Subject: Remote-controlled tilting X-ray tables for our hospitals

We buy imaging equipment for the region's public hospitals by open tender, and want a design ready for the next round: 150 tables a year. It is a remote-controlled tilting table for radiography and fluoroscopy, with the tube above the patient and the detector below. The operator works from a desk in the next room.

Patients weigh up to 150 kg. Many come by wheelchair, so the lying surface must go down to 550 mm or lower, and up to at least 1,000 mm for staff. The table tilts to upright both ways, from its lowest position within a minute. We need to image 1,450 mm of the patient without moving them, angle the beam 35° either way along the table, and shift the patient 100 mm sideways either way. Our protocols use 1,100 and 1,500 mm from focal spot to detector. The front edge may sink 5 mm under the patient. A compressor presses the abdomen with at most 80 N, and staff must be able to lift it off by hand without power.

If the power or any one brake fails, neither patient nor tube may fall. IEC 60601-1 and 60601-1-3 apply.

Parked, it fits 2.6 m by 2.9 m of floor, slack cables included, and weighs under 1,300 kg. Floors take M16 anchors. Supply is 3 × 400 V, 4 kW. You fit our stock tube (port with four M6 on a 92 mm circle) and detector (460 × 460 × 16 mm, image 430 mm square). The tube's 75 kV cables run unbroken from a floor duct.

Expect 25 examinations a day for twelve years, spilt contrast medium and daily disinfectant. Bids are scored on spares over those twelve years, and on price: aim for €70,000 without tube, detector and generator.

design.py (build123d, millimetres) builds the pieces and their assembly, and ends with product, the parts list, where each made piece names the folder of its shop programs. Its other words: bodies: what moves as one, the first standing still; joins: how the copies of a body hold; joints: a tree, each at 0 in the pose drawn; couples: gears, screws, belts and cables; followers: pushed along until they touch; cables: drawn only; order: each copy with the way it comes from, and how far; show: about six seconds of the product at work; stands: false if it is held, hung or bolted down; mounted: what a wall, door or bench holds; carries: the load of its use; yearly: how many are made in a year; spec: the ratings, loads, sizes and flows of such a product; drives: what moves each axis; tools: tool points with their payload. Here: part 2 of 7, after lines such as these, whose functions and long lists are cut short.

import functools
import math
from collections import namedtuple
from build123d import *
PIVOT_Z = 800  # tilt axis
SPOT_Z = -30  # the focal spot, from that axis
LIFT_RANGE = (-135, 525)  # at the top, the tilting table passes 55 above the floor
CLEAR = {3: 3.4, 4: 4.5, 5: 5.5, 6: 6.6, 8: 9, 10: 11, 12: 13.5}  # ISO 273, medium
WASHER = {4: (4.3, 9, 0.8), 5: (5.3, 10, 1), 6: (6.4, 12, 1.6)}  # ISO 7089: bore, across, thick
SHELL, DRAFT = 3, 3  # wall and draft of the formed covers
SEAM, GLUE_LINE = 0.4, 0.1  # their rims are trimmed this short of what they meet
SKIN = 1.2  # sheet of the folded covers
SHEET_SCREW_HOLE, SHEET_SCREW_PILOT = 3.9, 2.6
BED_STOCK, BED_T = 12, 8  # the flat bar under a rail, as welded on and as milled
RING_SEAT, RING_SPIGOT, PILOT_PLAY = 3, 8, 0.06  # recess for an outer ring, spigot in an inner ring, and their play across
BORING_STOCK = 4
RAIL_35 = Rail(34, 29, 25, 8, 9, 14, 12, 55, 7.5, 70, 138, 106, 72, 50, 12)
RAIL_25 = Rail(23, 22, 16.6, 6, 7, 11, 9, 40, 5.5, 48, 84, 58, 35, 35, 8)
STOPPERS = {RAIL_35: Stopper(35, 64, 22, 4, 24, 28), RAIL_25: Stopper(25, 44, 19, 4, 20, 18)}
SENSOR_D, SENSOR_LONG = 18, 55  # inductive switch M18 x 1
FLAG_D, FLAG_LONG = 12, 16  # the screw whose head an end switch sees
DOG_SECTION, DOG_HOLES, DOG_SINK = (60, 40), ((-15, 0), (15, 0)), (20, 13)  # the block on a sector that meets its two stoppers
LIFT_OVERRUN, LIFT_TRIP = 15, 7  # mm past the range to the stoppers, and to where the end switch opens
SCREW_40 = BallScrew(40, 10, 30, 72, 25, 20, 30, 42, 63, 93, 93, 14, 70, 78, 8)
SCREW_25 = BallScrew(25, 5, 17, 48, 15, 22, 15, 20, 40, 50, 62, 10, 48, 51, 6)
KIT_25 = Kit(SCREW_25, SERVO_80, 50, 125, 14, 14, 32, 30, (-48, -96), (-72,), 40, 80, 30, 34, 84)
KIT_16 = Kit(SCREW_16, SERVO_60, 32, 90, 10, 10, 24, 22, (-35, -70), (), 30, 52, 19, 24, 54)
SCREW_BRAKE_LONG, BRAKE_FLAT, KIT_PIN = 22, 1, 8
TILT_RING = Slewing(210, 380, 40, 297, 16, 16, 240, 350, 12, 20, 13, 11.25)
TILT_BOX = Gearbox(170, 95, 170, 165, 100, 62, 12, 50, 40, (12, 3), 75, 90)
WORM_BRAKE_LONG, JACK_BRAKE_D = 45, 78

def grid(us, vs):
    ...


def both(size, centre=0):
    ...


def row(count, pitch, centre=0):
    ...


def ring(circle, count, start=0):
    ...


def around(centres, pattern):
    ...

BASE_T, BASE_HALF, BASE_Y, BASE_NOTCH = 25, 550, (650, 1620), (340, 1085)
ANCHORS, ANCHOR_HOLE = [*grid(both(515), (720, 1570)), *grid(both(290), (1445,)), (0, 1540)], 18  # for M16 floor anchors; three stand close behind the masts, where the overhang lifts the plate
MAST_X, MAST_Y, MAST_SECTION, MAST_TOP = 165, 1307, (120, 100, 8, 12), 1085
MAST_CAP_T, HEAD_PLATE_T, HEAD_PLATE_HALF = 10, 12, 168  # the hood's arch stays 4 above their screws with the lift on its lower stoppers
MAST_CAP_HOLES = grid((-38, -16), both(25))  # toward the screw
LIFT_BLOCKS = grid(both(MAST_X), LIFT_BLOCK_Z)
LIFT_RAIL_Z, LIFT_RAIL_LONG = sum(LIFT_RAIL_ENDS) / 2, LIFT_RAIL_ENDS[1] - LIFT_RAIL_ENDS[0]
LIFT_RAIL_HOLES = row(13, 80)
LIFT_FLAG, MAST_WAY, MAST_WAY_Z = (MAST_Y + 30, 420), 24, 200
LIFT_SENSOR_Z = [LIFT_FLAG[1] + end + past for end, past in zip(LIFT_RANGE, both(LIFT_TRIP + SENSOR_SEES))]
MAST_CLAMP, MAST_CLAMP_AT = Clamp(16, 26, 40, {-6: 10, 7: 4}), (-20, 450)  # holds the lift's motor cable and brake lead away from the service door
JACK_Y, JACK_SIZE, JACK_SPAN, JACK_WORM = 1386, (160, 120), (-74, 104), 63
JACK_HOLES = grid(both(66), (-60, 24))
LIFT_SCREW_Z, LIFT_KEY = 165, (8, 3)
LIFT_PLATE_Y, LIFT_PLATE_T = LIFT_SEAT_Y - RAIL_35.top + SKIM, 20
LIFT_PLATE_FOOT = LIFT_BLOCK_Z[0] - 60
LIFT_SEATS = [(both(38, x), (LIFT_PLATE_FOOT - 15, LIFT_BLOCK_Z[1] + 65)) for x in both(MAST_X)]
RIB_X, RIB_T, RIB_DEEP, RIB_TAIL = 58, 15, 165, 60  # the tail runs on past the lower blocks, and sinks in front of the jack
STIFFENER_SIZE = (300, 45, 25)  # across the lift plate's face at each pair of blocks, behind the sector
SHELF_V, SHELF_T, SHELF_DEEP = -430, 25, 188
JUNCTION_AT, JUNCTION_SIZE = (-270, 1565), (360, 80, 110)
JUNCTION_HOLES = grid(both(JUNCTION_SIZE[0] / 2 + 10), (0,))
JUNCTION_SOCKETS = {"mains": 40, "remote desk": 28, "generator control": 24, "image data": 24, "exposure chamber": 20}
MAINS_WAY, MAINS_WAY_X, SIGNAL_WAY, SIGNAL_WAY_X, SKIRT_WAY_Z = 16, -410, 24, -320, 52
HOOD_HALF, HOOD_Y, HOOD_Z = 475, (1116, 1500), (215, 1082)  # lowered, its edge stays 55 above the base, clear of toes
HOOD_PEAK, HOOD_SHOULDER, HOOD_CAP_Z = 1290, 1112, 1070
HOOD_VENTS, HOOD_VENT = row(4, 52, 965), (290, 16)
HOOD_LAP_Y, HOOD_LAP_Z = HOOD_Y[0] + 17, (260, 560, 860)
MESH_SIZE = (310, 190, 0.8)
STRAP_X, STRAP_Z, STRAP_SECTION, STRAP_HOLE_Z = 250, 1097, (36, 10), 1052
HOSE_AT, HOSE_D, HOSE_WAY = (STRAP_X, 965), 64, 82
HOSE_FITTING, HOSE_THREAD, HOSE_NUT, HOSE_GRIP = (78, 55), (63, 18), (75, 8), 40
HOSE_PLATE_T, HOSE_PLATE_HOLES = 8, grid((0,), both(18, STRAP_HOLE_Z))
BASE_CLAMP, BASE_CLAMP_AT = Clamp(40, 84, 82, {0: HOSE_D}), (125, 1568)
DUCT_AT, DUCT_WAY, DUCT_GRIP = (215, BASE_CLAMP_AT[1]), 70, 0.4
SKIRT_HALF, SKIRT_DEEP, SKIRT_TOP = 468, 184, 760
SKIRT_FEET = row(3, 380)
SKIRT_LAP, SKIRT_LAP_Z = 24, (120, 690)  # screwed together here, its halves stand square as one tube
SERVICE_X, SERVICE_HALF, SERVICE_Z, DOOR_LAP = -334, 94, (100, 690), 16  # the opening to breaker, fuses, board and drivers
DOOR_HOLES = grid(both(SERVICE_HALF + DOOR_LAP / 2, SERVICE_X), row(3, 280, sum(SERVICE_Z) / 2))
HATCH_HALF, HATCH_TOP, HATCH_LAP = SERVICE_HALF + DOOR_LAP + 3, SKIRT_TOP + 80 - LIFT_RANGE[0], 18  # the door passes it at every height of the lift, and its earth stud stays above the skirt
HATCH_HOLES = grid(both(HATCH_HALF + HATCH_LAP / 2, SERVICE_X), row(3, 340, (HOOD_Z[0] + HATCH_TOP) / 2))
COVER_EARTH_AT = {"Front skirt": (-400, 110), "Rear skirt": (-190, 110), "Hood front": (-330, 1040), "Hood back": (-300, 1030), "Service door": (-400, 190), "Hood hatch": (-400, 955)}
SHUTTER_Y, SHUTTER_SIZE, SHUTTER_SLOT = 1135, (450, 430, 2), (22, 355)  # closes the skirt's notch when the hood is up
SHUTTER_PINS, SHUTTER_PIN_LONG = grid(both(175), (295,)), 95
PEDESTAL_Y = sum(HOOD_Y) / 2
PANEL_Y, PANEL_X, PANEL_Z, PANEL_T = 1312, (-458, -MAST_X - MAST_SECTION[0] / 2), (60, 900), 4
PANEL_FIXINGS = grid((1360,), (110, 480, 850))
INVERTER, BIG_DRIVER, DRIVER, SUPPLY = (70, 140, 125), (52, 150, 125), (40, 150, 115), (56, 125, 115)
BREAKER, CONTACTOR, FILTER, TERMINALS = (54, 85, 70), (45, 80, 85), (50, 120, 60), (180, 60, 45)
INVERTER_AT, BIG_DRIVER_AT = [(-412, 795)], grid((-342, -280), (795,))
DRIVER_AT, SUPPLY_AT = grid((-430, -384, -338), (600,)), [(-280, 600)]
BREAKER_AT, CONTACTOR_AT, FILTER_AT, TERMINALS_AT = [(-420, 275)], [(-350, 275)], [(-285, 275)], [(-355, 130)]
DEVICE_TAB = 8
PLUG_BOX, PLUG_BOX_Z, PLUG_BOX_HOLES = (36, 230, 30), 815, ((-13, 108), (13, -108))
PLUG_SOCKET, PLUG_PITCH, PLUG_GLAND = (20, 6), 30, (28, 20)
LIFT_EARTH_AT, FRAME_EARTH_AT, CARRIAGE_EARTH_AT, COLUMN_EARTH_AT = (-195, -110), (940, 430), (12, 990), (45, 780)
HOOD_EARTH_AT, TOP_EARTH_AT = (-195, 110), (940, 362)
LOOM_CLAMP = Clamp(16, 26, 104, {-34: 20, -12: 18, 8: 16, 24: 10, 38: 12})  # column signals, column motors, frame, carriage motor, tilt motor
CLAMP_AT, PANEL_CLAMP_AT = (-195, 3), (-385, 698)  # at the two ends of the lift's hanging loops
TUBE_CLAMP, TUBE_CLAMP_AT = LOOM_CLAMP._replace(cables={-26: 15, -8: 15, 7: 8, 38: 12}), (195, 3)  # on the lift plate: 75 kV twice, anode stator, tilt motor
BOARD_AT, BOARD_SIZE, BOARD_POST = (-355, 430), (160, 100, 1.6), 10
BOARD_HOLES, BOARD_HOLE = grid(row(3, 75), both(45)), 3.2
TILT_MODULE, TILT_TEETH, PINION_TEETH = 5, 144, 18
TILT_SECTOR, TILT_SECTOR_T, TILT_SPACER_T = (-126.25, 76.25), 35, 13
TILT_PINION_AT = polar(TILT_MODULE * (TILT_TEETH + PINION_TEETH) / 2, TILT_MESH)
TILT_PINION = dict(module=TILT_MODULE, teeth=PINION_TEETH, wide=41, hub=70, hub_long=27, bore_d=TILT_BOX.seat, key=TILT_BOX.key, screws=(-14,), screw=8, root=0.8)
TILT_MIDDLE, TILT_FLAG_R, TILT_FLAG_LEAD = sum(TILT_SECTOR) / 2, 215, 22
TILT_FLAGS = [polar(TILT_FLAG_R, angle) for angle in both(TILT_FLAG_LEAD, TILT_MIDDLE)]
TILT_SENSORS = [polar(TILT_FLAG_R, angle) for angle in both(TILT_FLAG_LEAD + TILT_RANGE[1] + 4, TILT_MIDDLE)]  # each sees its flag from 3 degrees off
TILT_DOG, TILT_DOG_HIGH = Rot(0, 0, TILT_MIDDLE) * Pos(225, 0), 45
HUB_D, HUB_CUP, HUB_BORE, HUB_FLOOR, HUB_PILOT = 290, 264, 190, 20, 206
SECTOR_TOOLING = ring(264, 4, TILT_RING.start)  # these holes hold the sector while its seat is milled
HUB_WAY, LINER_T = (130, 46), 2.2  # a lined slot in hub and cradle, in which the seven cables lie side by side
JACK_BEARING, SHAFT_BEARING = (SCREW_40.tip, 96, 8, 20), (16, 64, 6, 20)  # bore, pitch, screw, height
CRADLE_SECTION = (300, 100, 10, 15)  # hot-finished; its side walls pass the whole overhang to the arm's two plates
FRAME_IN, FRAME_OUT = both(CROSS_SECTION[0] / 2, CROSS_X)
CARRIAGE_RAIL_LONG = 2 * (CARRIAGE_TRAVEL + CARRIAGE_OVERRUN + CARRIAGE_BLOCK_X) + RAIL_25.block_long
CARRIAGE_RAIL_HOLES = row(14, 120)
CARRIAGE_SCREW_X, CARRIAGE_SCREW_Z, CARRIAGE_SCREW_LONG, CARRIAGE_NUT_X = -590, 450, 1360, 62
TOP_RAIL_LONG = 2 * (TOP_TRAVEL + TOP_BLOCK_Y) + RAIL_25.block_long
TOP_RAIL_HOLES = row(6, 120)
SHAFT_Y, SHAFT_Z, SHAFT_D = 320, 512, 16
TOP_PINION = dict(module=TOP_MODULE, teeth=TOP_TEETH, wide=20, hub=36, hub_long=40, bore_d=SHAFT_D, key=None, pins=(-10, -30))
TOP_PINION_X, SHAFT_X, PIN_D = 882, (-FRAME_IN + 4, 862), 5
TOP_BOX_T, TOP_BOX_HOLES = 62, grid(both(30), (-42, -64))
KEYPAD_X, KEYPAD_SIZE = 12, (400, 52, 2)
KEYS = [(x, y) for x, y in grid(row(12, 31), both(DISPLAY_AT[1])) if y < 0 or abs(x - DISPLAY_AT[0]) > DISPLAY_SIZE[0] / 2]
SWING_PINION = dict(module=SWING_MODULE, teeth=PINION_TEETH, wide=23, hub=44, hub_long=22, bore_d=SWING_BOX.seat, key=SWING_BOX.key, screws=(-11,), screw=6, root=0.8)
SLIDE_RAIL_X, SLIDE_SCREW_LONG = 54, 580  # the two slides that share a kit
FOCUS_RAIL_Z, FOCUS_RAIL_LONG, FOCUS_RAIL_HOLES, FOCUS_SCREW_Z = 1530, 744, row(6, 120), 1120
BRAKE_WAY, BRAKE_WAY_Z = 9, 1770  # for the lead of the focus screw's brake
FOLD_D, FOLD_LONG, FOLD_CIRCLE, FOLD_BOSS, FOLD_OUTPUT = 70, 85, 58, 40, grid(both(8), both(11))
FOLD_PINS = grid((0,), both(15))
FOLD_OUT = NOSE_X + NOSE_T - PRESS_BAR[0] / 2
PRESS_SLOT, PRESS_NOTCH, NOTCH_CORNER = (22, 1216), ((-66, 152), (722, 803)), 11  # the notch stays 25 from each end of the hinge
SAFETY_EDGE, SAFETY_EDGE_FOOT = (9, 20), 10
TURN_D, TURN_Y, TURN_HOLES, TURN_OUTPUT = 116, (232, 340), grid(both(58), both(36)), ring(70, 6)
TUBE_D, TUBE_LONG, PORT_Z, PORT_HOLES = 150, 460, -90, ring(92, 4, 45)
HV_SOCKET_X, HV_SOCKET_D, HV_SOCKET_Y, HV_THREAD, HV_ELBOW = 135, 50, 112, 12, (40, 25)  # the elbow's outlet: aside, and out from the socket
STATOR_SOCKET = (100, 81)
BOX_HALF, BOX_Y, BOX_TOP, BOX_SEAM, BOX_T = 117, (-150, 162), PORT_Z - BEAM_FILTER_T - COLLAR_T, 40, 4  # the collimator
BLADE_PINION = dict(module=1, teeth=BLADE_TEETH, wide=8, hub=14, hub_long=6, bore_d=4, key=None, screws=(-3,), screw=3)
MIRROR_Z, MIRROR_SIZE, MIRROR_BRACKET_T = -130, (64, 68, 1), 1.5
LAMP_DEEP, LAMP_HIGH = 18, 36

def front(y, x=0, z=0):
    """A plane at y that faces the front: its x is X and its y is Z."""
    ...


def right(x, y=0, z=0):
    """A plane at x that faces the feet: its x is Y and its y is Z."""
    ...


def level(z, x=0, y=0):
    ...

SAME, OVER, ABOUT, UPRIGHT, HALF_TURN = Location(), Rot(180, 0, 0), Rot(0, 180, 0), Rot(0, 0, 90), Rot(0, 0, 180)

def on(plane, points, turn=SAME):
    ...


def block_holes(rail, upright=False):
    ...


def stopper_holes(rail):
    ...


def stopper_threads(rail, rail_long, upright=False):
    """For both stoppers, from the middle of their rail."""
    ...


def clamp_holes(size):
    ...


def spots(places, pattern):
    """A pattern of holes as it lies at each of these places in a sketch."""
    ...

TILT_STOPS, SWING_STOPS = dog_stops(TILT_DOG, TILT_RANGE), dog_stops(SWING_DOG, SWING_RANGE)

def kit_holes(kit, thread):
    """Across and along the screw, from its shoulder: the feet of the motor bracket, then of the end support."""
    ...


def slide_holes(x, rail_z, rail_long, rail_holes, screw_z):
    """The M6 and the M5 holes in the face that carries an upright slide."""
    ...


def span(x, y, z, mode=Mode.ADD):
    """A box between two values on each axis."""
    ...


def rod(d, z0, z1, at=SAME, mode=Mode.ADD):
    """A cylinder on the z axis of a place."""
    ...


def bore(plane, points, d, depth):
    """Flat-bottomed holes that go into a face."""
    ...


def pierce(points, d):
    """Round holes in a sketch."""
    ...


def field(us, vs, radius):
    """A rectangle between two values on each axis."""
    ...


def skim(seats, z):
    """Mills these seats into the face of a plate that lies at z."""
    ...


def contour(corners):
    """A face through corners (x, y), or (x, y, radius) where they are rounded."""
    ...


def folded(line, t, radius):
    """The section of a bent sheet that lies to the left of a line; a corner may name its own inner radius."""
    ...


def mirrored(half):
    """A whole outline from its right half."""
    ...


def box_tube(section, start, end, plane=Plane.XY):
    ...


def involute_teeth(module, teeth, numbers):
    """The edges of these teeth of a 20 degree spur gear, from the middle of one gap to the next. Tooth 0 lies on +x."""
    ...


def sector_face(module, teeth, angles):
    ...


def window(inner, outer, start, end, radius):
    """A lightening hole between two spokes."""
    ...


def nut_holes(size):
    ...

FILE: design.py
@functools.cache
def make_ball_nut(size):
    """Its flange seats on z = 0, and its body rises from there."""
    with BuildPart() as nut:
        rod(size.flange, -size.flange_t, 0)
        span(both(size.flange), both(size.flats / 2), (-size.flange_t, 0), Mode.INTERSECT)
        bore(SAME, nut_holes(size), CLEAR[size.screw], size.flange_t)
        rod(size.nut, 0, size.nut_long - size.flange_t)
        chamfer(nut.edges().group_by(Axis.Z)[-1], 0.8)
        Hole(size.d / 2 + 0.2)
    return nut.part


def make_safety_nut(size):
    """Fixed to the ball nut's flange. Its solid thread runs clear in the screw's groove, and takes the load if the balls are lost."""
    with BuildPart() as nut:
        rod(size.nut - 3, -size.flange_t - 2 * size.lead - 5, -size.flange_t)
        Hole(size.d / 2 + 0.2)
    return nut.part


def servo_holes(servo):
    return ring(servo.circle, 4, 45)


@functools.cache
def make_servo(servo, length, free=True):
    """Servo motor with brake and encoder, behind z = 0; a free one has its spigot, holes and a way for its shaft."""
    half = servo.frame / 2
    with BuildPart() as motor:
        span(both(half), both(half), (-length + 28, -servo.flange))
        chamfer(motor.edges().filter_by(Axis.Z), servo.frame * 0.31)
        span(both(half), both(half), (-servo.flange, 0))
        rod(servo.frame * 0.9, -length, -length + 28)  # encoder
        for z in (-length + 14, -length + 50):  # power and encoder sockets
            span(both(10), (half * 0.7, half + 6), both(10, z))
        if free:
            rod(servo.spigot, 0, 3)
            bore(SAME, servo_holes(servo), CLEAR[servo.screw], servo.flange)
            rod(servo.shaft + 0.2, -length + 30, 3, mode=Mode.SUBTRACT)
            rod(servo.frame * 0.5 + 1, -length + 69, -19, mode=Mode.SUBTRACT)
    return motor.part


@functools.cache
def make_servo_rotor(servo, length):
    with BuildPart() as rotor:
        rod(servo.shaft, -length + 31, servo.shaft_long)
        chamfer(rotor.edges().group_by(Axis.Z)[-1], 0.5)
        rod(servo.frame * 0.5, -length + 69.2, -19.2)
    return rotor.part


@functools.cache
def make_motor_bracket(kit):
    """The screw's shoulder lies on z = 0, the motor's face at the other end, the foot toward -y."""
    half = kit.servo.frame / 2 + 1
    with BuildPart() as bracket:
        span(both(half), (-kit.high, half - 1), (-kit.long, 0))
        span(both(half), (kit.slab - kit.high, half), (kit.wall - kit.long, -kit.bearing), Mode.SUBTRACT)
        rod(kit.servo.spigot + 0.1, -kit.long, kit.wall - kit.long, mode=Mode.SUBTRACT)
        rod(kit.screw.journal + 12.2, -kit.bearing, 0, mode=Mode.SUBTRACT)
        rod(kit.screw.journal + 20.2, 3.9 - kit.bearing, -3.9, mode=Mode.SUBTRACT)
        bore(level(kit.wall - kit.long), servo_holes(kit.servo), kit.servo.screw, kit.wall)
        bore(front(-kit.high), kit_holes(kit, 0)[0], CLEAR[kit.screw.screw], kit.slab)
        if kit.pins:
            bore(front(-kit.high), grid(both(kit.foot_x), kit.pins), KIT_PIN, kit.slab)
    return bracket.part


@functools.cache
def make_fixed_bearing(kit):
    """What turns in the bracket: the inner rings and balls of the angular contact pair, with the lock nut."""
    with BuildPart() as rings:
        rod(kit.screw.journal + 12, -kit.bearing - 9, 0)
        rod(kit.screw.journal + 20, 4 - kit.bearing, -4)
        Hole(kit.screw.journal / 2)
    return rings.part


def coupling_span(kit):
    return (kit.servo.shaft_long * 0.55 - kit.long, -kit.screw.journal_long - 1)


@functools.cache
def make_coupling(kit):
    start, end = coupling_span(kit)
    middle = (kit.servo.shaft_long - kit.long - kit.screw.journal_long - kit.screw.end_long) / 2
    with BuildPart() as coupling:
        rod(kit.coupling, start, end)
        rod(kit.servo.shaft, start, middle, mode=Mode.SUBTRACT)
        rod(kit.screw.end, middle, end, mode=Mode.SUBTRACT)
    return coupling.part


@functools.cache
def make_end_support(kit):
    size = kit.screw
    with BuildPart() as support:
        span(both(kit.end_wide / 2), (-kit.high, kit.end_ear - kit.high), (0, size.tip_long))
        span(both(size.tip / 2 + 9), (-kit.high, size.tip / 2 + 11), (0, size.tip_long))
        rod(size.d + 2, 0, 1, mode=Mode.SUBTRACT)
        Hole(size.tip / 2 + 3.1)
        rod(size.tip + 12.2, 6.9, size.tip_long - 6.9, mode=Mode.SUBTRACT)
        bore(front(-kit.high), kit_holes(kit, 0)[1], CLEAR[size.screw], kit.end_ear)
    return support.part


def make_screw_brake(kit):
    """Spring-applied, on the back of the end support: it holds the screw without the coupling and the motor."""
    start = kit.screw.tip_long
    with BuildPart() as brake:
        rod(kit.brake, start, start + SCREW_BRAKE_LONG)
        Hole(kit.screw.tip / 2 + 3.1)
        rod(kit.brake - 11, start + 3.9, start + 8.1, mode=Mode.SUBTRACT)
    return brake.part


def make_brake_disc(kit):
    tip, start = kit.screw.tip, kit.screw.tip_long
    ends = (start, start + SCREW_BRAKE_LONG - 4)
    with BuildPart() as disc:
        rod(tip + 6, *ends)
        rod(kit.brake - 12, start + 4, start + 8)
        Hole(tip / 2)
        span((tip / 2 - BRAKE_FLAT, tip / 2 + 1), both(tip / 3), ends)
    return disc.part


@functools.cache
def make_inner_ring(d, start, end):
    """The inner ring of a housed ball bearing, with its row of balls drawn as one ridge"""
    with BuildPart() as race:
        rod(d + 6, start, end)
        rod(d + 12, start + 7, end - 7)
        Hole(d / 2)
    return race.part


def make_flange_bearing(d, pitch, screw, high):
    with BuildPart() as housing:
        with BuildSketch():
            SlotCenterToCenter(pitch, 2.6 * screw)
            Circle(d / 2 + 15)
            pierce(grid(both(pitch / 2), (0,)), CLEAR[screw])
        extrude(amount=10)
        rod(d + 26, 10, high)
        Hole(d / 2 + 3.1)
        rod(d + 12.2, 8.9, high - 6.9, mode=Mode.SUBTRACT)
    return housing.part


def make_outer_ring(size):
    track, groove, middle = size.track / 2 + 0.25, size.roller * 0.7, size.wide / 2
    with BuildPart() as race:
        with BuildSketch(Plane.XZ):
            add(contour([(track, 0), (size.outer / 2, 0), (size.outer / 2, size.wide), (track, size.wide), (track, middle + groove), (track + groove, middle), (track, middle - groove)]))
        revolve(axis=Axis.Z)
        with Locations(*on(level(size.wide), ring(size.outer_circle, size.count, size.start))):
            CounterBoreHole(CLEAR[size.screw] / 2, size.head / 2, size.sink)
    return race.part


def make_roller_ring(size):
    """The inner ring, with the crossed rollers drawn as one ridge"""
    track, groove, middle = size.track / 2 - 0.25, size.roller * 0.7, size.wide / 2
    with BuildPart() as race:
        with BuildSketch(Plane.XZ):
            add(contour([(size.bore / 2, 0), (track, 0), (track, middle - groove - 0.25), (track + groove + 0.25, middle), (track, middle + groove + 0.25), (track, size.wide), (size.bore / 2, size.wide)]))
        revolve(axis=Axis.Z)
        bore(level(size.wide), ring(size.inner_circle, size.count), size.screw, size.wide)
    return race.part


def gearbox_holes(size):
    return grid(both(size.holes), both(size.holes))


def worm_end(size):
    """Where the worm's free end leaves a gearbox, facing away from the motor."""
    return front(-size.below, -size.worm, -size.thick * 0.45)


def make_gearbox(size):
    """Worm gearbox behind its flange on z = 0; the motor stands on it toward +y, and drives the worm through a helical stage."""
    with BuildPart() as case:
        with BuildSketch():
            add(contour(mirrored([(size.wide / 2, -size.below, 15), (size.wide / 2, size.above)])))
        extrude(amount=-size.thick)
        with BuildSketch(Plane.XY.offset(-size.thick)):  # bearing cover
            Circle(size.spigot * 0.6)
        extrude(amount=-6)
        rod(size.brake, -size.below - size.above, 0, worm_end(size))
        rod(size.spigot - PILOT_PLAY, 0, 4)
        rod(size.shaft + 0.2, 10 - size.thick, 4, mode=Mode.SUBTRACT)
        rod(size.wide * 0.7 + 1, -size.thick * 0.6 - 0.1, -size.thick * 0.3 + 0.1, mode=Mode.SUBTRACT)
        bore(SAME, gearbox_holes(size), size.screw, 2 * size.screw)
    return case.part


def make_gearbox_shaft(size, shoulder, tip):
    """The output wheel and shaft, with the key in its seat (DIN 6885)."""
    wide, high = size.key
    with BuildPart() as shaft:
        rod(size.shaft, 11 - size.thick, shoulder)
        rod(size.seat, shoulder, tip)
        chamfer(shaft.edges().group_by(Axis.Z)[-1], 1)
        rod(size.wide * 0.7, -size.thick * 0.6, -size.thick * 0.3)
        span((0, size.seat / 2 + high), both(wide / 2 - 0.02), (shoulder + 3, tip - 4))
    return shaft.part


def make_induction_motor():
    """IEC frame 80, behind its flange on z = 0."""
    with BuildPart() as motor:
        rod(160, -12, 0)
        rod(120, -40, -12)
        with BuildSketch(Plane.XY.offset(-40)):
            Circle(69)
            with PolarLocations(71, 24):
                Rectangle(14, 3)
        extrude(amount=-140)
        span(both(49), (60, 122), (-155, -57))  # terminal box
    return motor.part


def make_motor_brake():
    with BuildPart() as brake:
        rod(156, -285, -180)
        fillet(brake.edges().group_by(Axis.Z)[0], 10)
        bore(level(-281), ring(112, 12), 18, 4)  # the fan's grille
    return brake.part


def make_motor_encoder():
    with BuildPart() as encoder:
        rod(58, -320, -285)
    return encoder.part


def make_jack():
    """Its hollow shaft is open at both ends, so an anvil stands under it while the ball screw is pressed in"""
    wide, high = JACK_SIZE
    with BuildPart() as case:
        with BuildSketch():
            add(contour(mirrored([(wide / 2, JACK_SPAN[0], 10), (wide / 2, JACK_SPAN[1])])))
            pierce(JACK_HOLES, CLEAR[10])
        extrude(amount=high)
        rod(90, high, high + 15)
        rod(50.2, 0, high + 15, mode=Mode.SUBTRACT)
        rod(101, 39.9, 80.1, mode=Mode.SUBTRACT)
    return case.part


def make_worm_brake(d):
    """Spring-applied, on a worm's free end: it holds the load without the motor and the motor's brake."""
    with BuildPart() as brake:
        rod(d, 0, WORM_BRAKE_LONG)
        fillet(brake.edges().group_by(Axis.Z)[-1], 3)
    return brake.part


def make_jack_wheel():
    """The worm wheel on its hollow shaft."""
    top, size = LIFT_SCREW_Z - BASE_T, SCREW_40
    with BuildPart() as wheel:
        rod(50, 13, top)
        rod(100, 40, 80)
        rod(size.journal, top - size.journal_long, top, mode=Mode.SUBTRACT)
        rod(size.end + 1, 13, top, mode=Mode.SUBTRACT)
        span((0, size.journal / 2 + LIFT_KEY[1] + 0.3), both(LIFT_KEY[0] / 2), (top - size.journal_long, top), Mode.SUBTRACT)
    return wheel.part


def make_top_gearmotor():
    """Its face lies on the cross arm at z = 0, its shaft points to +z, and its motor to +x."""
    with BuildPart() as case:
        with BuildSketch():
            add(contour(mirrored([(40, -74, 6), (40, 36, 25)])))
            pierce(TOP_BOX_HOLES, CLEAR[6])
        extrude(amount=TOP_BOX_T)
        rod(60, 40, 215, Pos(0, -36, 32) * Rot(0, 90, 0))
        rod(44, 215, 240, Pos(0, -36, 32) * Rot(0, 90, 0))  # encoder
        rod(SHAFT_D + 0.2, 8, TOP_BOX_T, mode=Mode.SUBTRACT)
        rod(44.2, 19.9, 40.1, mode=Mode.SUBTRACT)
    return case.part


def make_top_gearmotor_shaft():
    with BuildPart() as shaft:
        rod(SHAFT_D, 9, FRAME_IN - SHAFT_X[1] - 0.5)
        rod(44, 20, 40)
        bore(front(-SHAFT_D / 2), [(0, FRAME_IN - TOP_PINION_X - TOP_PINION["pins"][0])], PIN_D, SHAFT_D)
    return shaft.part


def make_fold_actuator():
    with BuildPart() as case:
        rod(FOLD_D, -FOLD_LONG, 0)
        fillet(case.edges().group_by(Axis.Z)[0], 6)
        rod(FOLD_BOSS + 0.2, -30, 0, mode=Mode.SUBTRACT)
        rod(FOLD_BOSS + 8.2, -20.1, -13.9, mode=Mode.SUBTRACT)
        bore(SAME, ring(FOLD_CIRCLE, 4, 45), 4, 10)
    return case.part


def make_fold_output():
    with BuildPart() as output:
        rod(FOLD_BOSS, -29, FOLD_OUT)
        rod(FOLD_BOSS + 8, -20, -14)
        bore(level(FOLD_OUT), FOLD_OUTPUT + FOLD_PINS, 5, 13)
    return output.part


def make_turn_actuator():
    """Its rectangular flange lies on z = 0."""
    long = TURN_Y[1] - TURN_Y[0] - 8
    with BuildPart() as case:
        with BuildSketch():
            RectangleRounded(136, 120, 10)
            pierce(TURN_HOLES, CLEAR[8])
        extrude(amount=10)
        rod(TURN_D, 10, long)
        rod(90.2, long - 40, long, mode=Mode.SUBTRACT)
        rod(104.2, long - 28.1, long - 15.9, mode=Mode.SUBTRACT)
    return case.part


def make_turn_output():
    long = TURN_Y[1] - TURN_Y[0]
    with BuildPart() as output:
        rod(90, long - 47, long)
        rod(104, long - 36, long - 24)
        bore(level(long), TURN_OUTPUT, 8, 16)
    return output.part


def make_blade_motor():
    with BuildPart() as case:
        rod(25, -50, 0)
        rod(7, 0, 2.5)
        rod(4.1, -12, 2.5, mode=Mode.SUBTRACT)
        rod(10.2, -8.1, -4.9, mode=Mode.SUBTRACT)
        bore(SAME, grid(both(8.5), (0,)), 3, 4.5)
    return case.part


def make_blade_motor_shaft():
    with BuildPart() as shaft:
        rod(4, -11, 20)
        rod(10, -8, -5)
    return shaft.part


def make_tube_housing():
    """Lead-lined and filled with oil; its origin lies on the axis, over the focal spot. Port: 4 x M6 on a circle of 92."""
    half, radius, along = TUBE_LONG / 2, TUBE_D / 2, Rot(0, 90, 0)
    with BuildPart() as housing:
        rod(TUBE_D, -165, 165, along)
        rod(TUBE_D - 30, -half, half, along)
        fillet(housing.edges().filter_by(GeomType.CIRCLE).sort_by(Axis.X)[::5], 12)
        rod(110, PORT_Z, -40)
        for x in both(HV_SOCKET_X):  # 75 kV sockets, IEC 60526
            rod(HV_SOCKET_D, -HV_SOCKET_Y, -40, front(0, x))
        rod(18, 60, STATOR_SOCKET[1], Pos(STATOR_SOCKET[0], 0))
        rod(2 * radius - 16, -157, 157, along, Mode.SUBTRACT)
        rod(TUBE_D - 46, 10 - half, half - 10, along, Mode.SUBTRACT)
        bore(level(PORT_Z) * OVER, PORT_HOLES, 6, 15)
        bore(level(PORT_Z) * OVER, [(0, 0)], 52, 18)  # window
        bore(right(half), [(0, 36)], 10, 12)  # oil filler
    return housing.part


def make_tube_insert():
    """The glass envelope, on its two mounts."""
    half = TUBE_LONG / 2 - 10
    line = [(-half, 0), (-half, 14), (-150, 14), (-150, 42), (-70, 42), (-50, 60), (45, 60), (55, 26), (175, 26), (175, 12), (half, 12), (half, 0)]
    room = [(-147, 0), (-147, 39), (-68, 39), (-48, 57), (43, 57), (53, 23), (172, 23), (172, 0)]
    with BuildPart() as glass:
        with BuildSketch():
            add(contour(line))
            add(contour(room), mode=Mode.SUBTRACT)
        revolve(axis=Axis.X)
        bore(level(45), [(-110, 0)], 5, 10)  # pumping stem
    return glass.part


def make_tube_anode():
    with BuildPart() as anode:
        with BuildSketch():
            add(contour([(-1, 0), (-1, -SPOT_Z - 5), (4, 20 - SPOT_Z), (11, 20 - SPOT_Z), (11, 6), (60, 6), (60, 21), (160, 21), (160, 9), (172, 9), (172, 0)]))
        revolve(axis=Axis.X)
    return anode.part


def make_tube_cathode():
    with BuildPart() as cathode:
        rod(24, -147, -45, Rot(0, 90, 0))
        rod(76, -45, -37, Rot(0, 90, 0))
        rod(22, -37, -18, Pos(0, 0, SPOT_Z) * Rot(0, 90, 0))
    return cathode.part


def make_tube_stator():
    with BuildPart() as stator:
        rod(TUBE_D - 16, 75, 150, Rot(0, 90, 0))
        rod(56, 75, 150, Rot(0, 90, 0), Mode.SUBTRACT)
    return stator.part


def make_angle_plug():
    """The socket's mouth lies on z = 0, and the cable leaves toward +x. The insulator inside the socket is left out"""
    aside_x, out = HV_ELBOW
    with BuildPart() as plug:
        rod(34, 0, out + 16)
        fillet(plug.edges().group_by(Axis.Z)[-1], 3)
        rod(22, 0, aside_x, right(0, z=out))
        rod(HV_SOCKET_D + 10, -HV_THREAD, 4)  # ring nut
        rod(HV_SOCKET_D, -HV_THREAD, 0, mode=Mode.SUBTRACT)
    return plug.part


def make_slab(size, holes, d, depth=None, radius=4):
    with BuildPart() as slab:
        with BuildSketch():
            RectangleRounded(*size[:2], radius)
        extrude(amount=size[2])
        if holes:
            bore(OVER, holes, d, depth or size[2])
    return slab.part


def device_holes(size):
    return grid((0,), both(size[1] / 2 + DEVICE_TAB))


def make_device(size):
    """A unit for the electrics plate: its back on z = 0, a tab at each end, a row of terminals in front."""
    wide, high, deep = size
    with BuildPart() as device:
        span(both(wide / 2), both(high / 2), (0, deep - 10))
        span(both(wide * 0.4), (-high * 0.4, 0), (deep - 10, deep))
        span(both(wide * 0.3), (high * 0.15, high * 0.35), (deep - 10, deep - 8))
        span(both(10), both(high / 2 + 2 * DEVICE_TAB), (0, 3))
        bore(level(3), device_holes(size), CLEAR[4], 3)
    return device.part


def make_plug_box(sockets):
    """Its back lies on z = 0; the loom comes in through a gland at -y."""
    wide, high, deep = PLUG_BOX
    with BuildPart() as box:
        span(both(wide / 2), both(high / 2), (0, deep))
        fillet(box.edges().filter_by(Axis.Z), 3)
        for y in row(sockets, PLUG_PITCH):
            rod(PLUG_SOCKET[0], 0, PLUG_SOCKET[1], level(deep, y=y))
        rod(PLUG_GLAND[0], 0, PLUG_GLAND[1], front(-high / 2, z=deep / 2))
        bore(level(deep), PLUG_BOX_HOLES, CLEAR[4], deep)
    return box.part


def make_junction_box():
    wide, deep, high = JUNCTION_SIZE
    with BuildPart() as box:
        span(both(wide / 2), both(deep / 2), (0, high))
        fillet(box.edges().filter_by(Axis.Z), 6)
        span(both(wide / 2 + 20), both(20), (0, 4))
        bore(level(4), JUNCTION_HOLES, CLEAR[6], 4)
        for x, d in zip(row(len(JUNCTION_SOCKETS), 55), JUNCTION_SOCKETS.values()):
            rod(d, -deep / 2 - 12, -deep / 2, front(0, x, high / 2))
            rod(d - 6, -deep / 2 - 12, -deep / 2 - 2, front(0, x, high / 2), Mode.SUBTRACT)
        rod(48, high, high + 6)  # main switch
        span(both(22), both(5), (high + 6, high + 22))
    return box.part


def make_keypad():
    with BuildPart() as keypad:
        with BuildSketch():
            RectangleRounded(*KEYPAD_SIZE[:2], 5)
        extrude(amount=KEYPAD_SIZE[2])
        with BuildSketch(Plane.XY.offset(KEYPAD_SIZE[2])):
            with Locations(*KEYS):
                RectangleRounded(24, 15, 3)
        extrude(amount=1.5)
    return keypad.part


def make_panel_control(cap, high, bush, body):
    """A knob or button on a threaded bush; the panel's face is z = 0."""
    with BuildPart() as control:
        rod(cap, high * 0.3, high)
        fillet(control.edges().group_by(Axis.Z)[-1], cap * 0.12)
        rod(bush + 7, 0, high * 0.3)
        rod(bush, -10, 0)
        rod(bush - 2, -body, -10)
    return control.part


def make_tube_plug(section):
    wide, high, wall, radius = section
    with BuildPart() as plug:
        with BuildSketch():
            RectangleRounded(wide, high, radius)
        extrude(amount=4)
        add(box_tube((wide - 2 * wall, high - 2 * wall, 2.5, radius - wall), -20, 0))
    return plug.part


def make_hole_plug(d):
    with BuildPart() as plug:
        rod(d + 6, 0, 2)
        rod(d - 0.2, -8, 0)
        with Locations((0, 0, -SHELL - 2.05)):  # barb
            Cone(d / 2 - 0.1, d / 2 + min(0.6, d / 30), 4)
        rod(d - 2.4, -8, 0, mode=Mode.SUBTRACT)
    return plug.part


def washer(d):
    hole, across, thick = WASHER[d]
    with BuildPart() as disc:
        rod(across, 0, thick)
        Hole(hole / 2)
    return disc.part


def make_grommet(hole, wall):
    """Lines a hole in a wall whose outside is z = 0."""
    with BuildPart() as grommet:
        rod(hole + 5, 0, 3)
        rod(hole, -wall, 0)
        rod(hole + 2, -wall - 2, -wall)
        Hole(hole / 2 - 2.2)
    return grommet.part


def slot_liner(layers):
    """Edge trim round the slot in hub or cradle: a lip on each side of the wall, and the web between them. layers: their sections, seen from the front."""
    long, wide = HUB_WAY
    with BuildPart() as liner:
        for layer, lip in zip(layers, (2, 0, 5)):
            with BuildPart():
                with BuildSketch(Plane.XZ):
                    add(layer)
                extrude(amount=wide, both=True)
                with BuildSketch():
                    SlotOverall(long + lip, wide + lip)
                    SlotOverall(long - 2 * LINER_T, wide - 2 * LINER_T, mode=Mode.SUBTRACT)
                extrude(amount=HUB_D / 4, both=True, mode=Mode.INTERSECT)
    return liner.part


def make_cradle_liner():
    """The cradle's top is z = 0."""
    faces = (-CRADLE_SECTION[2] - 2, -CRADLE_SECTION[2], 0, 3)
    return slot_liner([field(both(HUB_WAY[0]), layer, 0) for layer in zip(faces, faces[1:])])


def make_hub_liner():
    """The lowest line of the hub's inside is z = 0."""
    radii, layers = (HUB_D / 2 + 2, HUB_D / 2, HUB_CUP / 2, HUB_CUP / 2 - 3), []
    for outer, inner in zip(radii, radii[1:]):
        with BuildSketch() as layer:
            with Locations((0, HUB_CUP / 2)):
                Circle(outer)
                Circle(inner, mode=Mode.SUBTRACT)
        layers.append(layer.sketch)
    return slot_liner(layers)


def make_duct_bush():
    """The base plate's top is z = 0."""
    with BuildPart() as bush:
        rod(DUCT_WAY + 10, 0, 3)
        rod(DUCT_WAY + DUCT_GRIP, -BASE_T, 0)
        Hole(DUCT_WAY / 2 - 2.5)
    return bush.part


def make_hose_fitting():
    """Its shoulder lies on z = 0, and its ribs grip the hose's corrugations. Its two halves are drawn as one"""
    (across, long), (thread, thread_long) = HOSE_FITTING, HOSE_THREAD
    with BuildPart() as fitting:
        rod(across, 0, long)
        fillet(fitting.edges().group_by(Axis.Z)[-1], 3)
        rod(thread, -thread_long, 0)
        Hole(thread / 2 - 3.5)
        bore(level(long), [(0, 0)], HOSE_D, HOSE_GRIP)
    return fitting.part


def make_cable_clamp(size, hole, deep=None):
    """The cables run along x. Its two halves are drawn as one"""
    with BuildPart() as clamp:
        span(both(size.long / 2), both(size.pitch / 2 + 8), (0, size.high))
        for y, d in size.cables.items():
            bore(right(size.long / 2), [(y, size.high / 2)], d, size.long)
        bore(OVER, clamp_holes(size), hole, deep or size.high)
    return clamp.part


def make_vent_mesh():
    # Its weave is drawn as slots
    with BuildPart() as mesh:
        with BuildSketch():
            Rectangle(*MESH_SIZE[:2])
            with Locations(*around(grid((0,), [z - sum(HOOD_VENTS) / len(HOOD_VENTS) for z in HOOD_VENTS]), grid((0,), both(4)))):
                Rectangle(HOOD_VENT[0], 6, mode=Mode.SUBTRACT)
        extrude(amount=MESH_SIZE[2])
    return mesh.part


def make_shutter_track():
    """Its side lies on the skirt at y = 0; the shutter's edge runs at x = 0."""
    back = SHUTTER_Y - (PEDESTAL_Y - SKIRT_DEEP - 1 + SKIN)
    with BuildPart() as track:
        span((-8, 4), (0, back + 2), (0, SKIRT_TOP - BASE_T))
        span((-8, 0.5), (back - SHUTTER_SIZE[2] - 0.4, back + 0.4), (0, SKIRT_TOP), Mode.SUBTRACT)
    return track.part


def make_safety_edge():
    """Its foot straddles a wall whose rim is z = 0; the contact strips lie in the hollow."""
    (wide, high), (start, end) = SAFETY_EDGE, PRESS_NOTCH[0]
    with BuildPart() as edge:
        with BuildSketch(Plane.YZ.offset(start + NOTCH_CORNER)):
            add(contour(mirrored([(wide / 2, -SAFETY_EDGE_FOOT, 1), (wide / 2, high, 4)])))
            add(field(both(wide / 2 - 1.5), (3, high - 1.5), 2.5), mode=Mode.SUBTRACT)
            Rectangle(SHELL + 4 * GLUE_LINE, SAFETY_EDGE_FOOT, align=(Align.CENTER, Align.MAX), mode=Mode.SUBTRACT)
        extrude(amount=end - start - 2 * NOTCH_CORNER)
    return edge.part


def make_earth_lug():
    with BuildPart() as lug:
        with BuildSketch():
            SlotCenterPoint((0, -5), (0, 0), 9)
            pierce([(0, 0)], 4.3)
        extrude(amount=1)
        rod(5, 10, 20, front(0, z=2.6))
    return lug.part


def make_field_lamp():
    with BuildPart() as lamp:
        span(both(20), both(LAMP_DEEP / 2), (-LAMP_HIGH, 0))
        bore(front(LAMP_DEEP / 2, z=MIRROR_Z - BOX_TOP + BOX_T) * ABOUT, [(0, 0)], 12, 1)  # the diode
        bore(SAME, grid(both(14), (0,)), 4, 9)
    return lamp.part


# ---- Rail beds
Bed = namedtuple("Bed", "wide ends edge edge_long holes")  # edge: of the shoulder that a rail is pushed against; holes: by thread


def single_bed(rail, wide, rail_long, holes):
    return Bed(wide, both(rail_long / 2 + STOPPERS[rail].long), rail.wide / 2, rail_long - 10, {rail.screw: grid(holes, (0,)) + stopper_threads(rail, rail_long)})


FOCUS_HOLES = dict(zip((6, 5), slide_holes(0, FOCUS_RAIL_Z, FOCUS_RAIL_LONG, FOCUS_RAIL_HOLES, FOCUS_SCREW_Z))) | {BRAKE_WAY: [(0, BRAKE_WAY_Z)]}
LIFT_BED = single_bed(RAIL_35, 50, LIFT_RAIL_LONG, LIFT_RAIL_HOLES)

CARRIAGE_BED = single_bed(RAIL_25, 35, CARRIAGE_RAIL_LONG, CARRIAGE_RAIL_HOLES)
TOP_BED = single_bed(RAIL_25, 35, TOP_RAIL_LONG, TOP_RAIL_HOLES)
FOCUS_BED = Bed(140, (FOCUS_SCREW_Z - KIT_16.long - FOCUS_RAIL_Z, FOCUS_RAIL_LONG / 2 + STOPPERS[RAIL_25].long), SLIDE_RAIL_X + RAIL_25.wide / 2, FOCUS_RAIL_LONG - 10,
                {d: [(z - FOCUS_RAIL_Z, -x) for x, z in holes] for d, holes in FOCUS_HOLES.items()})
SCREW_BED_WIDE, SCREW_BED_X = 90, (CARRIAGE_SCREW_X - KIT_25.long / 2, CARRIAGE_SCREW_X + CARRIAGE_SCREW_LONG + SCREW_25.tip_long / 2)
BRACKET_BED = Bed(SCREW_BED_WIDE, both(70), KIT_25.servo.frame / 2 + 1, 120,
                  {d: grid([-KIT_25.long / 2 - z for z in along], both(KIT_25.foot_x)) for d, along in ((SCREW_25.screw, KIT_25.foot_z), (KIT_PIN, KIT_25.pins))})
SUPPORT_BED = Bed(SCREW_BED_WIDE, both(25), KIT_25.end_wide / 2, 30, {SCREW_25.screw: grid((0,), both(KIT_25.end_x))})


def rail_bed(size):
    with BuildPart() as bed:
        span(size.ends, both(size.wide / 2), (0, BED_T))
        span(both(size.edge_long / 2), (size.edge, size.wide / 2), (BED_T, BED_STOCK))
        for d, holes in size.holes.items():
            bore(level(BED_T), holes, d, BED_T)
    return bed.part


def make_lift_bed():
    return rail_bed(LIFT_BED)


def make_carriage_bed():
    return rail_bed(CARRIAGE_BED)


def make_bracket_bed():
    return rail_bed(BRACKET_BED)


def make_support_bed():
    return rail_bed(SUPPORT_BED)


def make_top_bed():
    return rail_bed(TOP_BED)


def make_focus_bed():
    return rail_bed(FOCUS_BED)


# ---- Base and lift
SKIRT_FOOT_Y = SKIRT_DEEP + 15


def make_base_plate():
    with BuildPart() as plate:
        with BuildSketch():
            add(contour(mirrored([(BASE_NOTCH[0], BASE_NOTCH[1], 40), (BASE_NOTCH[0], BASE_Y[0], 30), (BASE_HALF, BASE_Y[0], 30), (BASE_HALF, BASE_Y[1], 30)])))
            pierce(ANCHORS, ANCHOR_HOLE)
            pierce(around([(0, JACK_Y)], JACK_HOLES), 10)
            pierce(grid(SKIRT_FEET, both(SKIRT_FOOT_Y, PEDESTAL_Y)) + around([JUNCTION_AT], JUNCTION_HOLES) + around([BASE_CLAMP_AT], clamp_holes(BASE_CLAMP)), 6)
            pierce([DUCT_AT], DUCT_WAY)
        extrude(amount=BASE_T)
    return plate.part


def make_mast():
    wide, deep, wall, _ = MAST_SECTION
    face, side = front(-deep / 2, z=-BASE_T), right(-wide / 2, -MAST_Y - deep / 2, -BASE_T) * ABOUT
    with BuildPart() as mast:
        add(box_tube(MAST_SECTION, 0, MAST_TOP - BASE_T))
        bore(face, grid((0,), [LIFT_RAIL_Z + z for z in LIFT_RAIL_HOLES]), CLEAR[RAIL_35.screw], wall)
        bore(face, around([(0, LIFT_RAIL_Z)], stopper_threads(RAIL_35, LIFT_RAIL_LONG, True)), CLEAR[RAIL_35.screw], wall)
        bore(side, [(-y, z) for y, z in PANEL_FIXINGS], 6, wall)
        bore(side, grid((-LIFT_FLAG[0],), LIFT_SENSOR_Z), SENSOR_D, wall)
        bore(front(deep / 2, z=-BASE_T) * ABOUT, [(0, MAST_WAY_Z)], MAST_WAY, wall)  # way for the switches' leads
        bore(front(deep / 2 - wall, z=-BASE_T) * Pos(*MAST_CLAMP_AT) * UPRIGHT, clamp_holes(MAST_CLAMP), 4, wall)
    return mast.part


def make_mast_cap():
    with BuildPart() as cap:
        with BuildSketch():
            RectangleRounded(MAST_SECTION[0] - 6, MAST_SECTION[1] - 6, MAST_SECTION[3] - 3)
            pierce(MAST_CAP_HOLES, 8)
        extrude(amount=MAST_CAP_T)
    return cap.part


MAST_CENTRES = grid(both(MAST_X), (MAST_Y + MAST_SECTION[1] / 2,))
MAST_CAPS = [Pos(*centre) * turn for centre, turn in zip(MAST_CENTRES, (HALF_TURN, SAME))]
HEAD_PLATE_HOLES = spots(MAST_CAPS, MAST_CAP_HOLES)
JACK_BEARING_HOLES = grid((0,), both(JACK_BEARING[1] / 2, JACK_Y))


def make_head_plate():
    """Ties the masts together behind the lift's ribs, and holds the top of the ball screw on its tongue."""
    with BuildPart() as plate:
        with BuildSketch():
            add(contour(mirrored([(42, 1316, 15), (42, 1420, 12), (110, 1420, 12), (110, 1308, 10), (HEAD_PLATE_HALF, 1308, 10), (HEAD_PLATE_HALF, 1470, 30)])))
            pierce(HEAD_PLATE_HOLES, CLEAR[8])
            pierce([(0, JACK_Y)], SCREW_40.d + 4)
            pierce(JACK_BEARING_HOLES, JACK_BEARING[2])
        extrude(amount=HEAD_PLATE_T)
    return plate.part


DEVICES = [(INVERTER, INVERTER_AT), (BIG_DRIVER, BIG_DRIVER_AT), (DRIVER, DRIVER_AT), (SUPPLY, SUPPLY_AT), (BREAKER, BREAKER_AT), (CONTACTOR, CONTACTOR_AT), (FILTER, FILTER_AT), (TERMINALS, TERMINALS_AT)]
DEVICE_HOLES = [hole for size, places in DEVICES for hole in around(places, device_holes(size))]
EARTH_AT = (-440, 200)
PANEL_CLAMP = Pos(*PANEL_CLAMP_AT) * Rot(0, 0, -90)


def make_electrics_plate():
    with BuildPart() as plate:
        with BuildSketch(Plane.XY.offset(PANEL_Z[0])):
            add(folded([(PANEL_X[0], PANEL_Y), (PANEL_X[1], PANEL_Y), (PANEL_X[1], PANEL_Y + 70)], PANEL_T, PANEL_T))
        extrude(amount=PANEL_Z[1] - PANEL_Z[0])
        bore(right(PANEL_X[1]), PANEL_FIXINGS, CLEAR[6], PANEL_T)
        bore(front(PANEL_Y), DEVICE_HOLES + [EARTH_AT], 4, PANEL_T)
        bore(front(PANEL_Y), around([BOARD_AT], BOARD_HOLES), 3, PANEL_T)
        bore(front(PANEL_Y) * PANEL_CLAMP, clamp_holes(LOOM_CLAMP), 4, PANEL_T)
    return plate.part


def make_control_board():
    with BuildPart() as board:
        with BuildSketch():
            Rectangle(*BOARD_SIZE[:2])
            pierce(BOARD_HOLES, BOARD_HOLE)
        extrude(amount=BOARD_SIZE[2])
    return board.part


SKIRT_FACE = -SKIRT_DEEP - 1


def skirt_half(half, end, lap_y, lap_hole):
    """The fixed cover that the hood slides over, facing -y from the middle of the pedestal."""
    face, radius = SKIRT_FACE, 1.5
    with BuildPart() as skirt:
        with BuildSketch(Plane.XY.offset(SKIN + radius)):
            add(folded([(-half, end), (-half, face), (half, face), (half, end)], SKIN, radius))
        extrude(amount=SKIRT_TOP - BASE_T - SKIN - radius)
        with BuildSketch(Plane.YZ):
            add(folded([(face, 10), (face, SKIN), (face - 25, SKIN)], SKIN, radius))
        extrude(amount=SKIRT_HALF - 8, both=True)
        bore(level(SKIN), grid(SKIRT_FEET, (-SKIRT_FOOT_Y,)), CLEAR[6], SKIN)
        bore(right(half, z=-BASE_T), grid((lap_y,), SKIRT_LAP_Z), lap_hole, 2 * half)
    return skirt.part


def make_front_skirt():
    with BuildPart() as skirt:
        add(skirt_half(SKIRT_HALF - SKIN, SKIRT_LAP, SKIRT_LAP / 2, SHEET_SCREW_PILOT))
        bore(front(SKIRT_FACE, z=-BASE_T), [COVER_EARTH_AT["Front skirt"]], CLEAR[4], SKIN)
        with BuildSketch(Plane.XZ):  # the hub sinks into this notch
            with Locations((0, PIVOT_Z + LIFT_RANGE[0] - LIFT_OVERRUN - BASE_T)):
                Circle(HUB_D / 2 + 4)
                Rectangle(HUB_D + 8, 200, align=(Align.CENTER, Align.MIN))
        extrude(amount=SKIRT_DEEP + 2, mode=Mode.SUBTRACT)
    return skirt.part


def make_rear_skirt():
    inside = front(SKIRT_FACE + SKIN, z=-BASE_T) * ABOUT
    with BuildPart() as skirt:
        add(skirt_half(SKIRT_HALF, -1, -SKIRT_LAP / 2, SHEET_SCREW_HOLE))
        with BuildSketch(Plane.XZ):
            add(field(both(SERVICE_HALF, -SERVICE_X), [z - BASE_T for z in SERVICE_Z], 8))
            with Locations(*grid((90,), row(5, 22, 160))):  # air for the drivers
                SlotOverall(180, 8)
        extrude(amount=SKIRT_DEEP + 2, mode=Mode.SUBTRACT)
        bore(inside, [(MAINS_WAY_X, SKIRT_WAY_Z)], MAINS_WAY, SKIN)
        bore(inside, [(SIGNAL_WAY_X, SKIRT_WAY_Z)], SIGNAL_WAY, SKIN)
        bore(inside, DOOR_HOLES, SHEET_SCREW_PILOT, SKIN)
        bore(inside, [COVER_EARTH_AT["Rear skirt"]], CLEAR[4], SKIN)
    return skirt.part


def service_panel(name, half, heights, holes):
    with BuildPart() as panel:
        with BuildSketch():
            add(field(both(half, SERVICE_X), heights, 4))
            pierce(holes, SHEET_SCREW_HOLE)
            pierce([COVER_EARTH_AT[name]], CLEAR[4])
        extrude(amount=SKIN)
    return panel.part


def make_service_door():
    return service_panel("Service door", SERVICE_HALF + DOOR_LAP, (SERVICE_Z[0] - DOOR_LAP, SERVICE_Z[1] + DOOR_LAP), DOOR_HOLES)


def make_hood_hatch():
    return service_panel("Hood hatch", HATCH_HALF + HATCH_LAP, (HOOD_Z[0], HATCH_TOP + HATCH_LAP), HATCH_HOLES)


def make_shutter():
    """Stands on the base until the rising lift plate's pins reach the ends of its slots."""
    (wide, high, thick), (slot, top) = SHUTTER_SIZE, SHUTTER_SLOT
    with BuildPart() as shutter:
        with BuildSketch():
            with Locations((0, BASE_T + high / 2)):
                RectangleRounded(wide, high, 6)
            with Locations(*[(x, top / 2) for x, _ in SHUTTER_PINS]):
                RectangleRounded(slot, top, 2, mode=Mode.SUBTRACT)
        extrude(amount=thick)
    return shutter.part


STRAP_HOLES = grid(both(8), (LIFT_PLATE_Y - LIFT_PLATE_T / 2,))
CAP_SCREW_AT = (0, LIFT_PLATE_Y - LIFT_PLATE_T / 2)


def lift_plate_blank():
    """Carries the tilt bearing and gearmotor; two horns hold the hood's straps, and a spire its cap."""
    horn, spire, half = STRAP_Z - PIVOT_Z, HOOD_PEAK - SHELL - PIVOT_Z, 210
    upper = [(half, 150, 40), (STRAP_X + 18, 250, 30), (STRAP_X + 18, horn), (STRAP_X - 18, horn), (STRAP_X - 18, 262, 20), (16, 262, 20), (16, spire - 30, 20), (7, spire)]
    ear = [(half, -305, 15), (445, -305, 20), (445, -100, 20), (half, -20, 30)]
    with BuildPart() as plate:
        with BuildSketch():
            add(contour([(half, LIFT_PLATE_FOOT, 20), *ear, *mirrored(upper), (-half, LIFT_PLATE_FOOT, 20)]))
            Circle(TILT_RING.track / 2 + TILT_RING.roller / 2, mode=Mode.SUBTRACT)
            with Locations((0, -300)):
                RectangleRounded(80, 170, 20, mode=Mode.SUBTRACT)
            pierce(ring(TILT_RING.outer_circle, TILT_RING.count, TILT_RING.start), TILT_RING.screw)
            pierce(around(LIFT_BLOCKS, block_holes(RAIL_35, True)), CLEAR[RAIL_35.screw])
            pierce([TILT_PINION_AT], TILT_BOX.spigot - BORING_STOCK)
            pierce(around([TILT_PINION_AT], gearbox_holes(TILT_BOX)), CLEAR[TILT_BOX.screw])
            pierce(TILT_SENSORS, SENSOR_D)
            pierce([*around([CLAMP_AT, TUBE_CLAMP_AT], clamp_holes(LOOM_CLAMP)), LIFT_EARTH_AT, HOOD_EARTH_AT], 4)
            pierce(around([(0, -PIVOT_Z)], SHUTTER_PINS) + spots(TILT_STOPS, stopper_holes(RAIL_35)), 8)
        extrude(amount=LIFT_PLATE_T)
        bore(front(horn - 15), [(x + dx, LIFT_PLATE_T / 2) for x in both(STRAP_X) for dx, _ in STRAP_HOLES], 5, 15)
        bore(front(spire - 15), [(0, LIFT_PLATE_T / 2)], 5, 15)
    return plate.part


def make_lift_plate():
    with BuildPart() as plate:
        add(lift_plate_blank())
        skim(LIFT_SEATS, 0)
        bore(level(LIFT_PLATE_T), [(0, 0)], TILT_RING.outer + PILOT_PLAY, RING_SEAT)
        bore(level(LIFT_PLATE_T), [TILT_PINION_AT], TILT_BOX.spigot, LIFT_PLATE_T)
    return plate.part


def make_lift_rib():
    with BuildPart() as rib:
        with BuildSketch():
            tail = [(0, LIFT_PLATE_FOOT), (RIB_TAIL, LIFT_PLATE_FOOT, 8), (RIB_TAIL, SHELF_V - 55, 30)]
            add(contour([*tail, (SHELF_DEEP, SHELF_V - 25, 8), (SHELF_DEEP, SHELF_V + 45, 30), (RIB_DEEP, -300, 100), (RIB_DEEP, 0, 100), (30, 190, 10), (0, 190), (0, 50), (36, 50, 12), (36, -50, 12), (0, -50)]))
            pierce(around([(-LIFT_PLATE_Y, -PIVOT_Z)], [LIFT_FLAG]), FLAG_D)
        extrude(amount=RIB_T)
    return rib.part


def make_lift_stiffener():
    """Keeps the lift plate flat from the ribs out to a pair of blocks."""
    long, deep, thick = STIFFENER_SIZE
    with BuildPart() as stiffener:
        with BuildSketch():
            add(contour(mirrored([(long / 2, -deep, 15), (long / 2, 0)])))
        extrude(amount=thick)
    return stiffener.part


def make_nut_shelf():
    with BuildPart() as shelf:
        with BuildSketch():
            with Locations((0, LIFT_PLATE_Y - JACK_Y)):
                Rectangle(2 * RIB_X, SHELF_DEEP, align=(Align.CENTER, Align.MIN))
            pierce([(0, 0)], SCREW_40.nut + 0.6)
            pierce(nut_holes(SCREW_40), SCREW_40.screw)
        extrude(amount=SHELF_T)
    return shelf.part


def make_hood_strap():
    ends, top = (HOOD_Y[0] + SKIN, HOOD_Y[1] - SKIN), STRAP_Z + STRAP_SECTION[1]
    with BuildPart() as strap:
        with BuildSketch(Plane.YZ):
            add(folded([(ends[1], STRAP_HOLE_Z - 30), (ends[1], top), (ends[0], top), (ends[0], STRAP_HOLE_Z - 30)], STRAP_SECTION[1], 16))
        extrude(amount=STRAP_SECTION[0] / 2, both=True)
        bore(front(HOOD_Y[0]), [(0, STRAP_HOLE_Z)], 5, HOOD_Y[1] - HOOD_Y[0])
        bore(level(top), STRAP_HOLES, CLEAR[5], STRAP_SECTION[1])
        bore(front(ends[1] - STRAP_SECTION[1]), HOSE_PLATE_HOLES, 6, STRAP_SECTION[1])
    return strap.part


def make_hose_plate():
    """Hangs from the hood's strap and takes the hose's pull, which so stays out of the sheet."""
    with BuildPart() as plate:
        with BuildSketch():
            add(contour(mirrored([(45, HOSE_AT[1] - 45, 40), (45, HOSE_AT[1] + 35, 30), (STRAP_SECTION[0] / 2, STRAP_HOLE_Z + 28, 6)])))
            pierce([(0, HOSE_AT[1])], HOSE_THREAD[0] + 0.5)
            pierce(HOSE_PLATE_HOLES, CLEAR[6])
        extrude(amount=HOSE_PLATE_T)
    return plate.part


def make_hood_front():
    half, lap = HOOD_HALF - SKIN, HOOD_Y[0] + 28
    with BuildPart() as panel:
        with BuildSketch(Plane.XY.offset(HOOD_Z[0])):
            add(folded([(-half, lap), (-half, HOOD_Y[0]), (half, HOOD_Y[0]), (half, lap)], SKIN, 3))
        extrude(amount=HOOD_Z[1] - HOOD_Z[0])
        bore(front(HOOD_Y[0]), [(0, PIVOT_Z)], HUB_D + 8, SKIN)
        bore(front(HOOD_Y[0]), grid(both(STRAP_X), (STRAP_HOLE_Z,)), CLEAR[5], SKIN)
        bore(right(HOOD_HALF), grid((HOOD_LAP_Y,), HOOD_LAP_Z), SHEET_SCREW_PILOT, 2 * HOOD_HALF)
        bore(front(HOOD_Y[0]), [COVER_EARTH_AT["Hood front"]], CLEAR[4], SKIN)
    return panel.part


def make_hood_back():
    with BuildPart() as panel:
        with BuildSketch(Plane.XY.offset(HOOD_Z[0])):
            add(folded([(HOOD_HALF, HOOD_Y[0] + 5), (HOOD_HALF, HOOD_Y[1]), (-HOOD_HALF, HOOD_Y[1]), (-HOOD_HALF, HOOD_Y[0] + 5)], SKIN, 6))
        extrude(amount=HOOD_Z[1] - HOOD_Z[0])
        with BuildSketch(Plane.YZ):
            with Locations(*grid((PEDESTAL_Y,), HOOD_VENTS)):
                SlotOverall(*HOOD_VENT)
        extrude(amount=HOOD_HALF, both=True, mode=Mode.SUBTRACT)
        bore(right(HOOD_HALF), grid((HOOD_LAP_Y,), HOOD_LAP_Z), SHEET_SCREW_HOLE, 2 * HOOD_HALF)
        bore(front(HOOD_Y[1] - SKIN), grid(both(STRAP_X), (STRAP_HOLE_Z,)), CLEAR[5], SKIN)
        bore(front(HOOD_Y[1] - SKIN), [HOSE_AT], HOSE_WAY, SKIN)
        bore(front(HOOD_Y[1] - SKIN), HATCH_HOLES, SHEET_SCREW_PILOT, SKIN)
        bore(front(HOOD_Y[1] - SKIN), [COVER_EARTH_AT["Hood back"]], CLEAR[4], SKIN)
        with BuildSketch(Plane.XZ.offset(-HOOD_Y[1])):
            add(field(both(HATCH_HALF, SERVICE_X), (0, HATCH_TOP), 4))
        extrude(amount=SKIN, mode=Mode.SUBTRACT)
    return panel.part


def hood_cap_body(wall=0, past=0):
    """The arch, from the middle of its rim."""
    half, deep = HOOD_HALF + 6 - wall, (HOOD_Y[1] - HOOD_Y[0]) / 2 + 6 - wall
    rise, high, flare = HOOD_PEAK - HOOD_SHOULDER, HOOD_PEAK - HOOD_CAP_Z, past * math.tan(math.radians(DRAFT))
    radius = (HOOD_HALF**2 + rise**2) / (2 * rise)
    with BuildPart() as arch:
        with BuildSketch(Plane.XY.offset(-past)):
            Rectangle(2 * (half + flare), 2 * (deep + flare))
        extrude(amount=high + past + 10, taper=DRAFT)
        rod(2 * (radius - wall), -300, 300, front(0, z=high - radius) * Rot(0, 0, -90), Mode.INTERSECT)
        fillet([edge for edge in arch.edges() if edge.center().Z > 1 - past], 11 - wall)
    return arch.part


def make_hood_cap():
    with BuildPart() as cap:
        add(hood_cap_body())
        add(hood_cap_body(SHELL, 5), mode=Mode.SUBTRACT)
        bore(level(HOOD_PEAK - HOOD_CAP_Z, y=-PEDESTAL_Y), [CAP_SCREW_AT], CLEAR[5], 10)
    return cap.part


# ---- Gears
def keyway(bore_d, key):
    """DIN 6885, with rounded corners."""
    top, half = bore_d / 2 + key[1] + 0.3, key[0] / 2
    return [(0, -half), (top, -half, 0.4), (top, half, 0.4), (0, half)]


def make_pinion(module, teeth, wide, hub, hub_long, bore_d, key, screws=(), screw=0, pins=(), root=0):
    """Teeth above z = 0, the hub below; the keyway lies on +x, set screws and pins on +y."""
    with BuildPart() as pinion:
        with BuildSketch():
            add(Face(Wire.combine(involute_teeth(module, teeth, range(teeth)))[0]))
        extrude(amount=wide, dir=(0, 0, 1))
        with BuildSketch(Plane.XZ):
            add(contour([(0, -hub_long), (hub / 2, -hub_long), (hub / 2, 0, root), (hub / 2 + 1, 0), (0, 1)]))
        revolve(axis=Axis.Z)
        Hole(bore_d / 2)
        if key:
            with BuildSketch(Plane.XY.offset(-hub_long)):
                add(contour(keyway(bore_d, key)))
            extrude(amount=hub_long + wide, mode=Mode.SUBTRACT)
        if pins:
            bore(front(-hub / 2), grid((0,), pins), PIN_D, hub)
        else:
            bore(front(0), grid((0,), screws), screw, hub)
    return pinion.part


def make_tilt_pinion():
    return make_pinion(**TILT_PINION)


def make_swing_pinion():
    return make_pinion(**SWING_PINION)


def make_top_pinion():
    return make_pinion(**TOP_PINION)


def make_blade_pinion():
    return make_pinion(**BLADE_PINION)


def tilt_sector_windows():
    return [window(165, 305, *both(13.5, middle), 18) for pair in both(60, TILT_MIDDLE) for middle in both(18.5, pair)]


def make_tilt_sector(rim=sector_face, stock=0):
    with BuildPart() as sector:
        with BuildSketch():
            add(rim(TILT_MODULE, TILT_TEETH, TILT_SECTOR))
            Circle(HUB_D / 2 + 3)
            add(tilt_sector_windows(), mode=Mode.SUBTRACT)
            pierce([(0, 0)], HUB_PILOT - stock)
            pierce(SECTOR_TOOLING, CLEAR[8])
            pierce(ring(TILT_RING.inner_circle, TILT_RING.count), CLEAR[TILT_RING.screw])
        extrude(amount=TILT_SECTOR_T)
        bore(level(28), TILT_FLAGS + spots([TILT_DOG], DOG_HOLES), 12, 28)
    return sector.part


def spacer_sizes(size, pilot):
    """Diameters: the bore, the spigot in the bearing, the flange, and the spigot in the sector."""
    return pilot - 12, size.bore - PILOT_PLAY, size.track - size.roller - 4, pilot - PILOT_PLAY
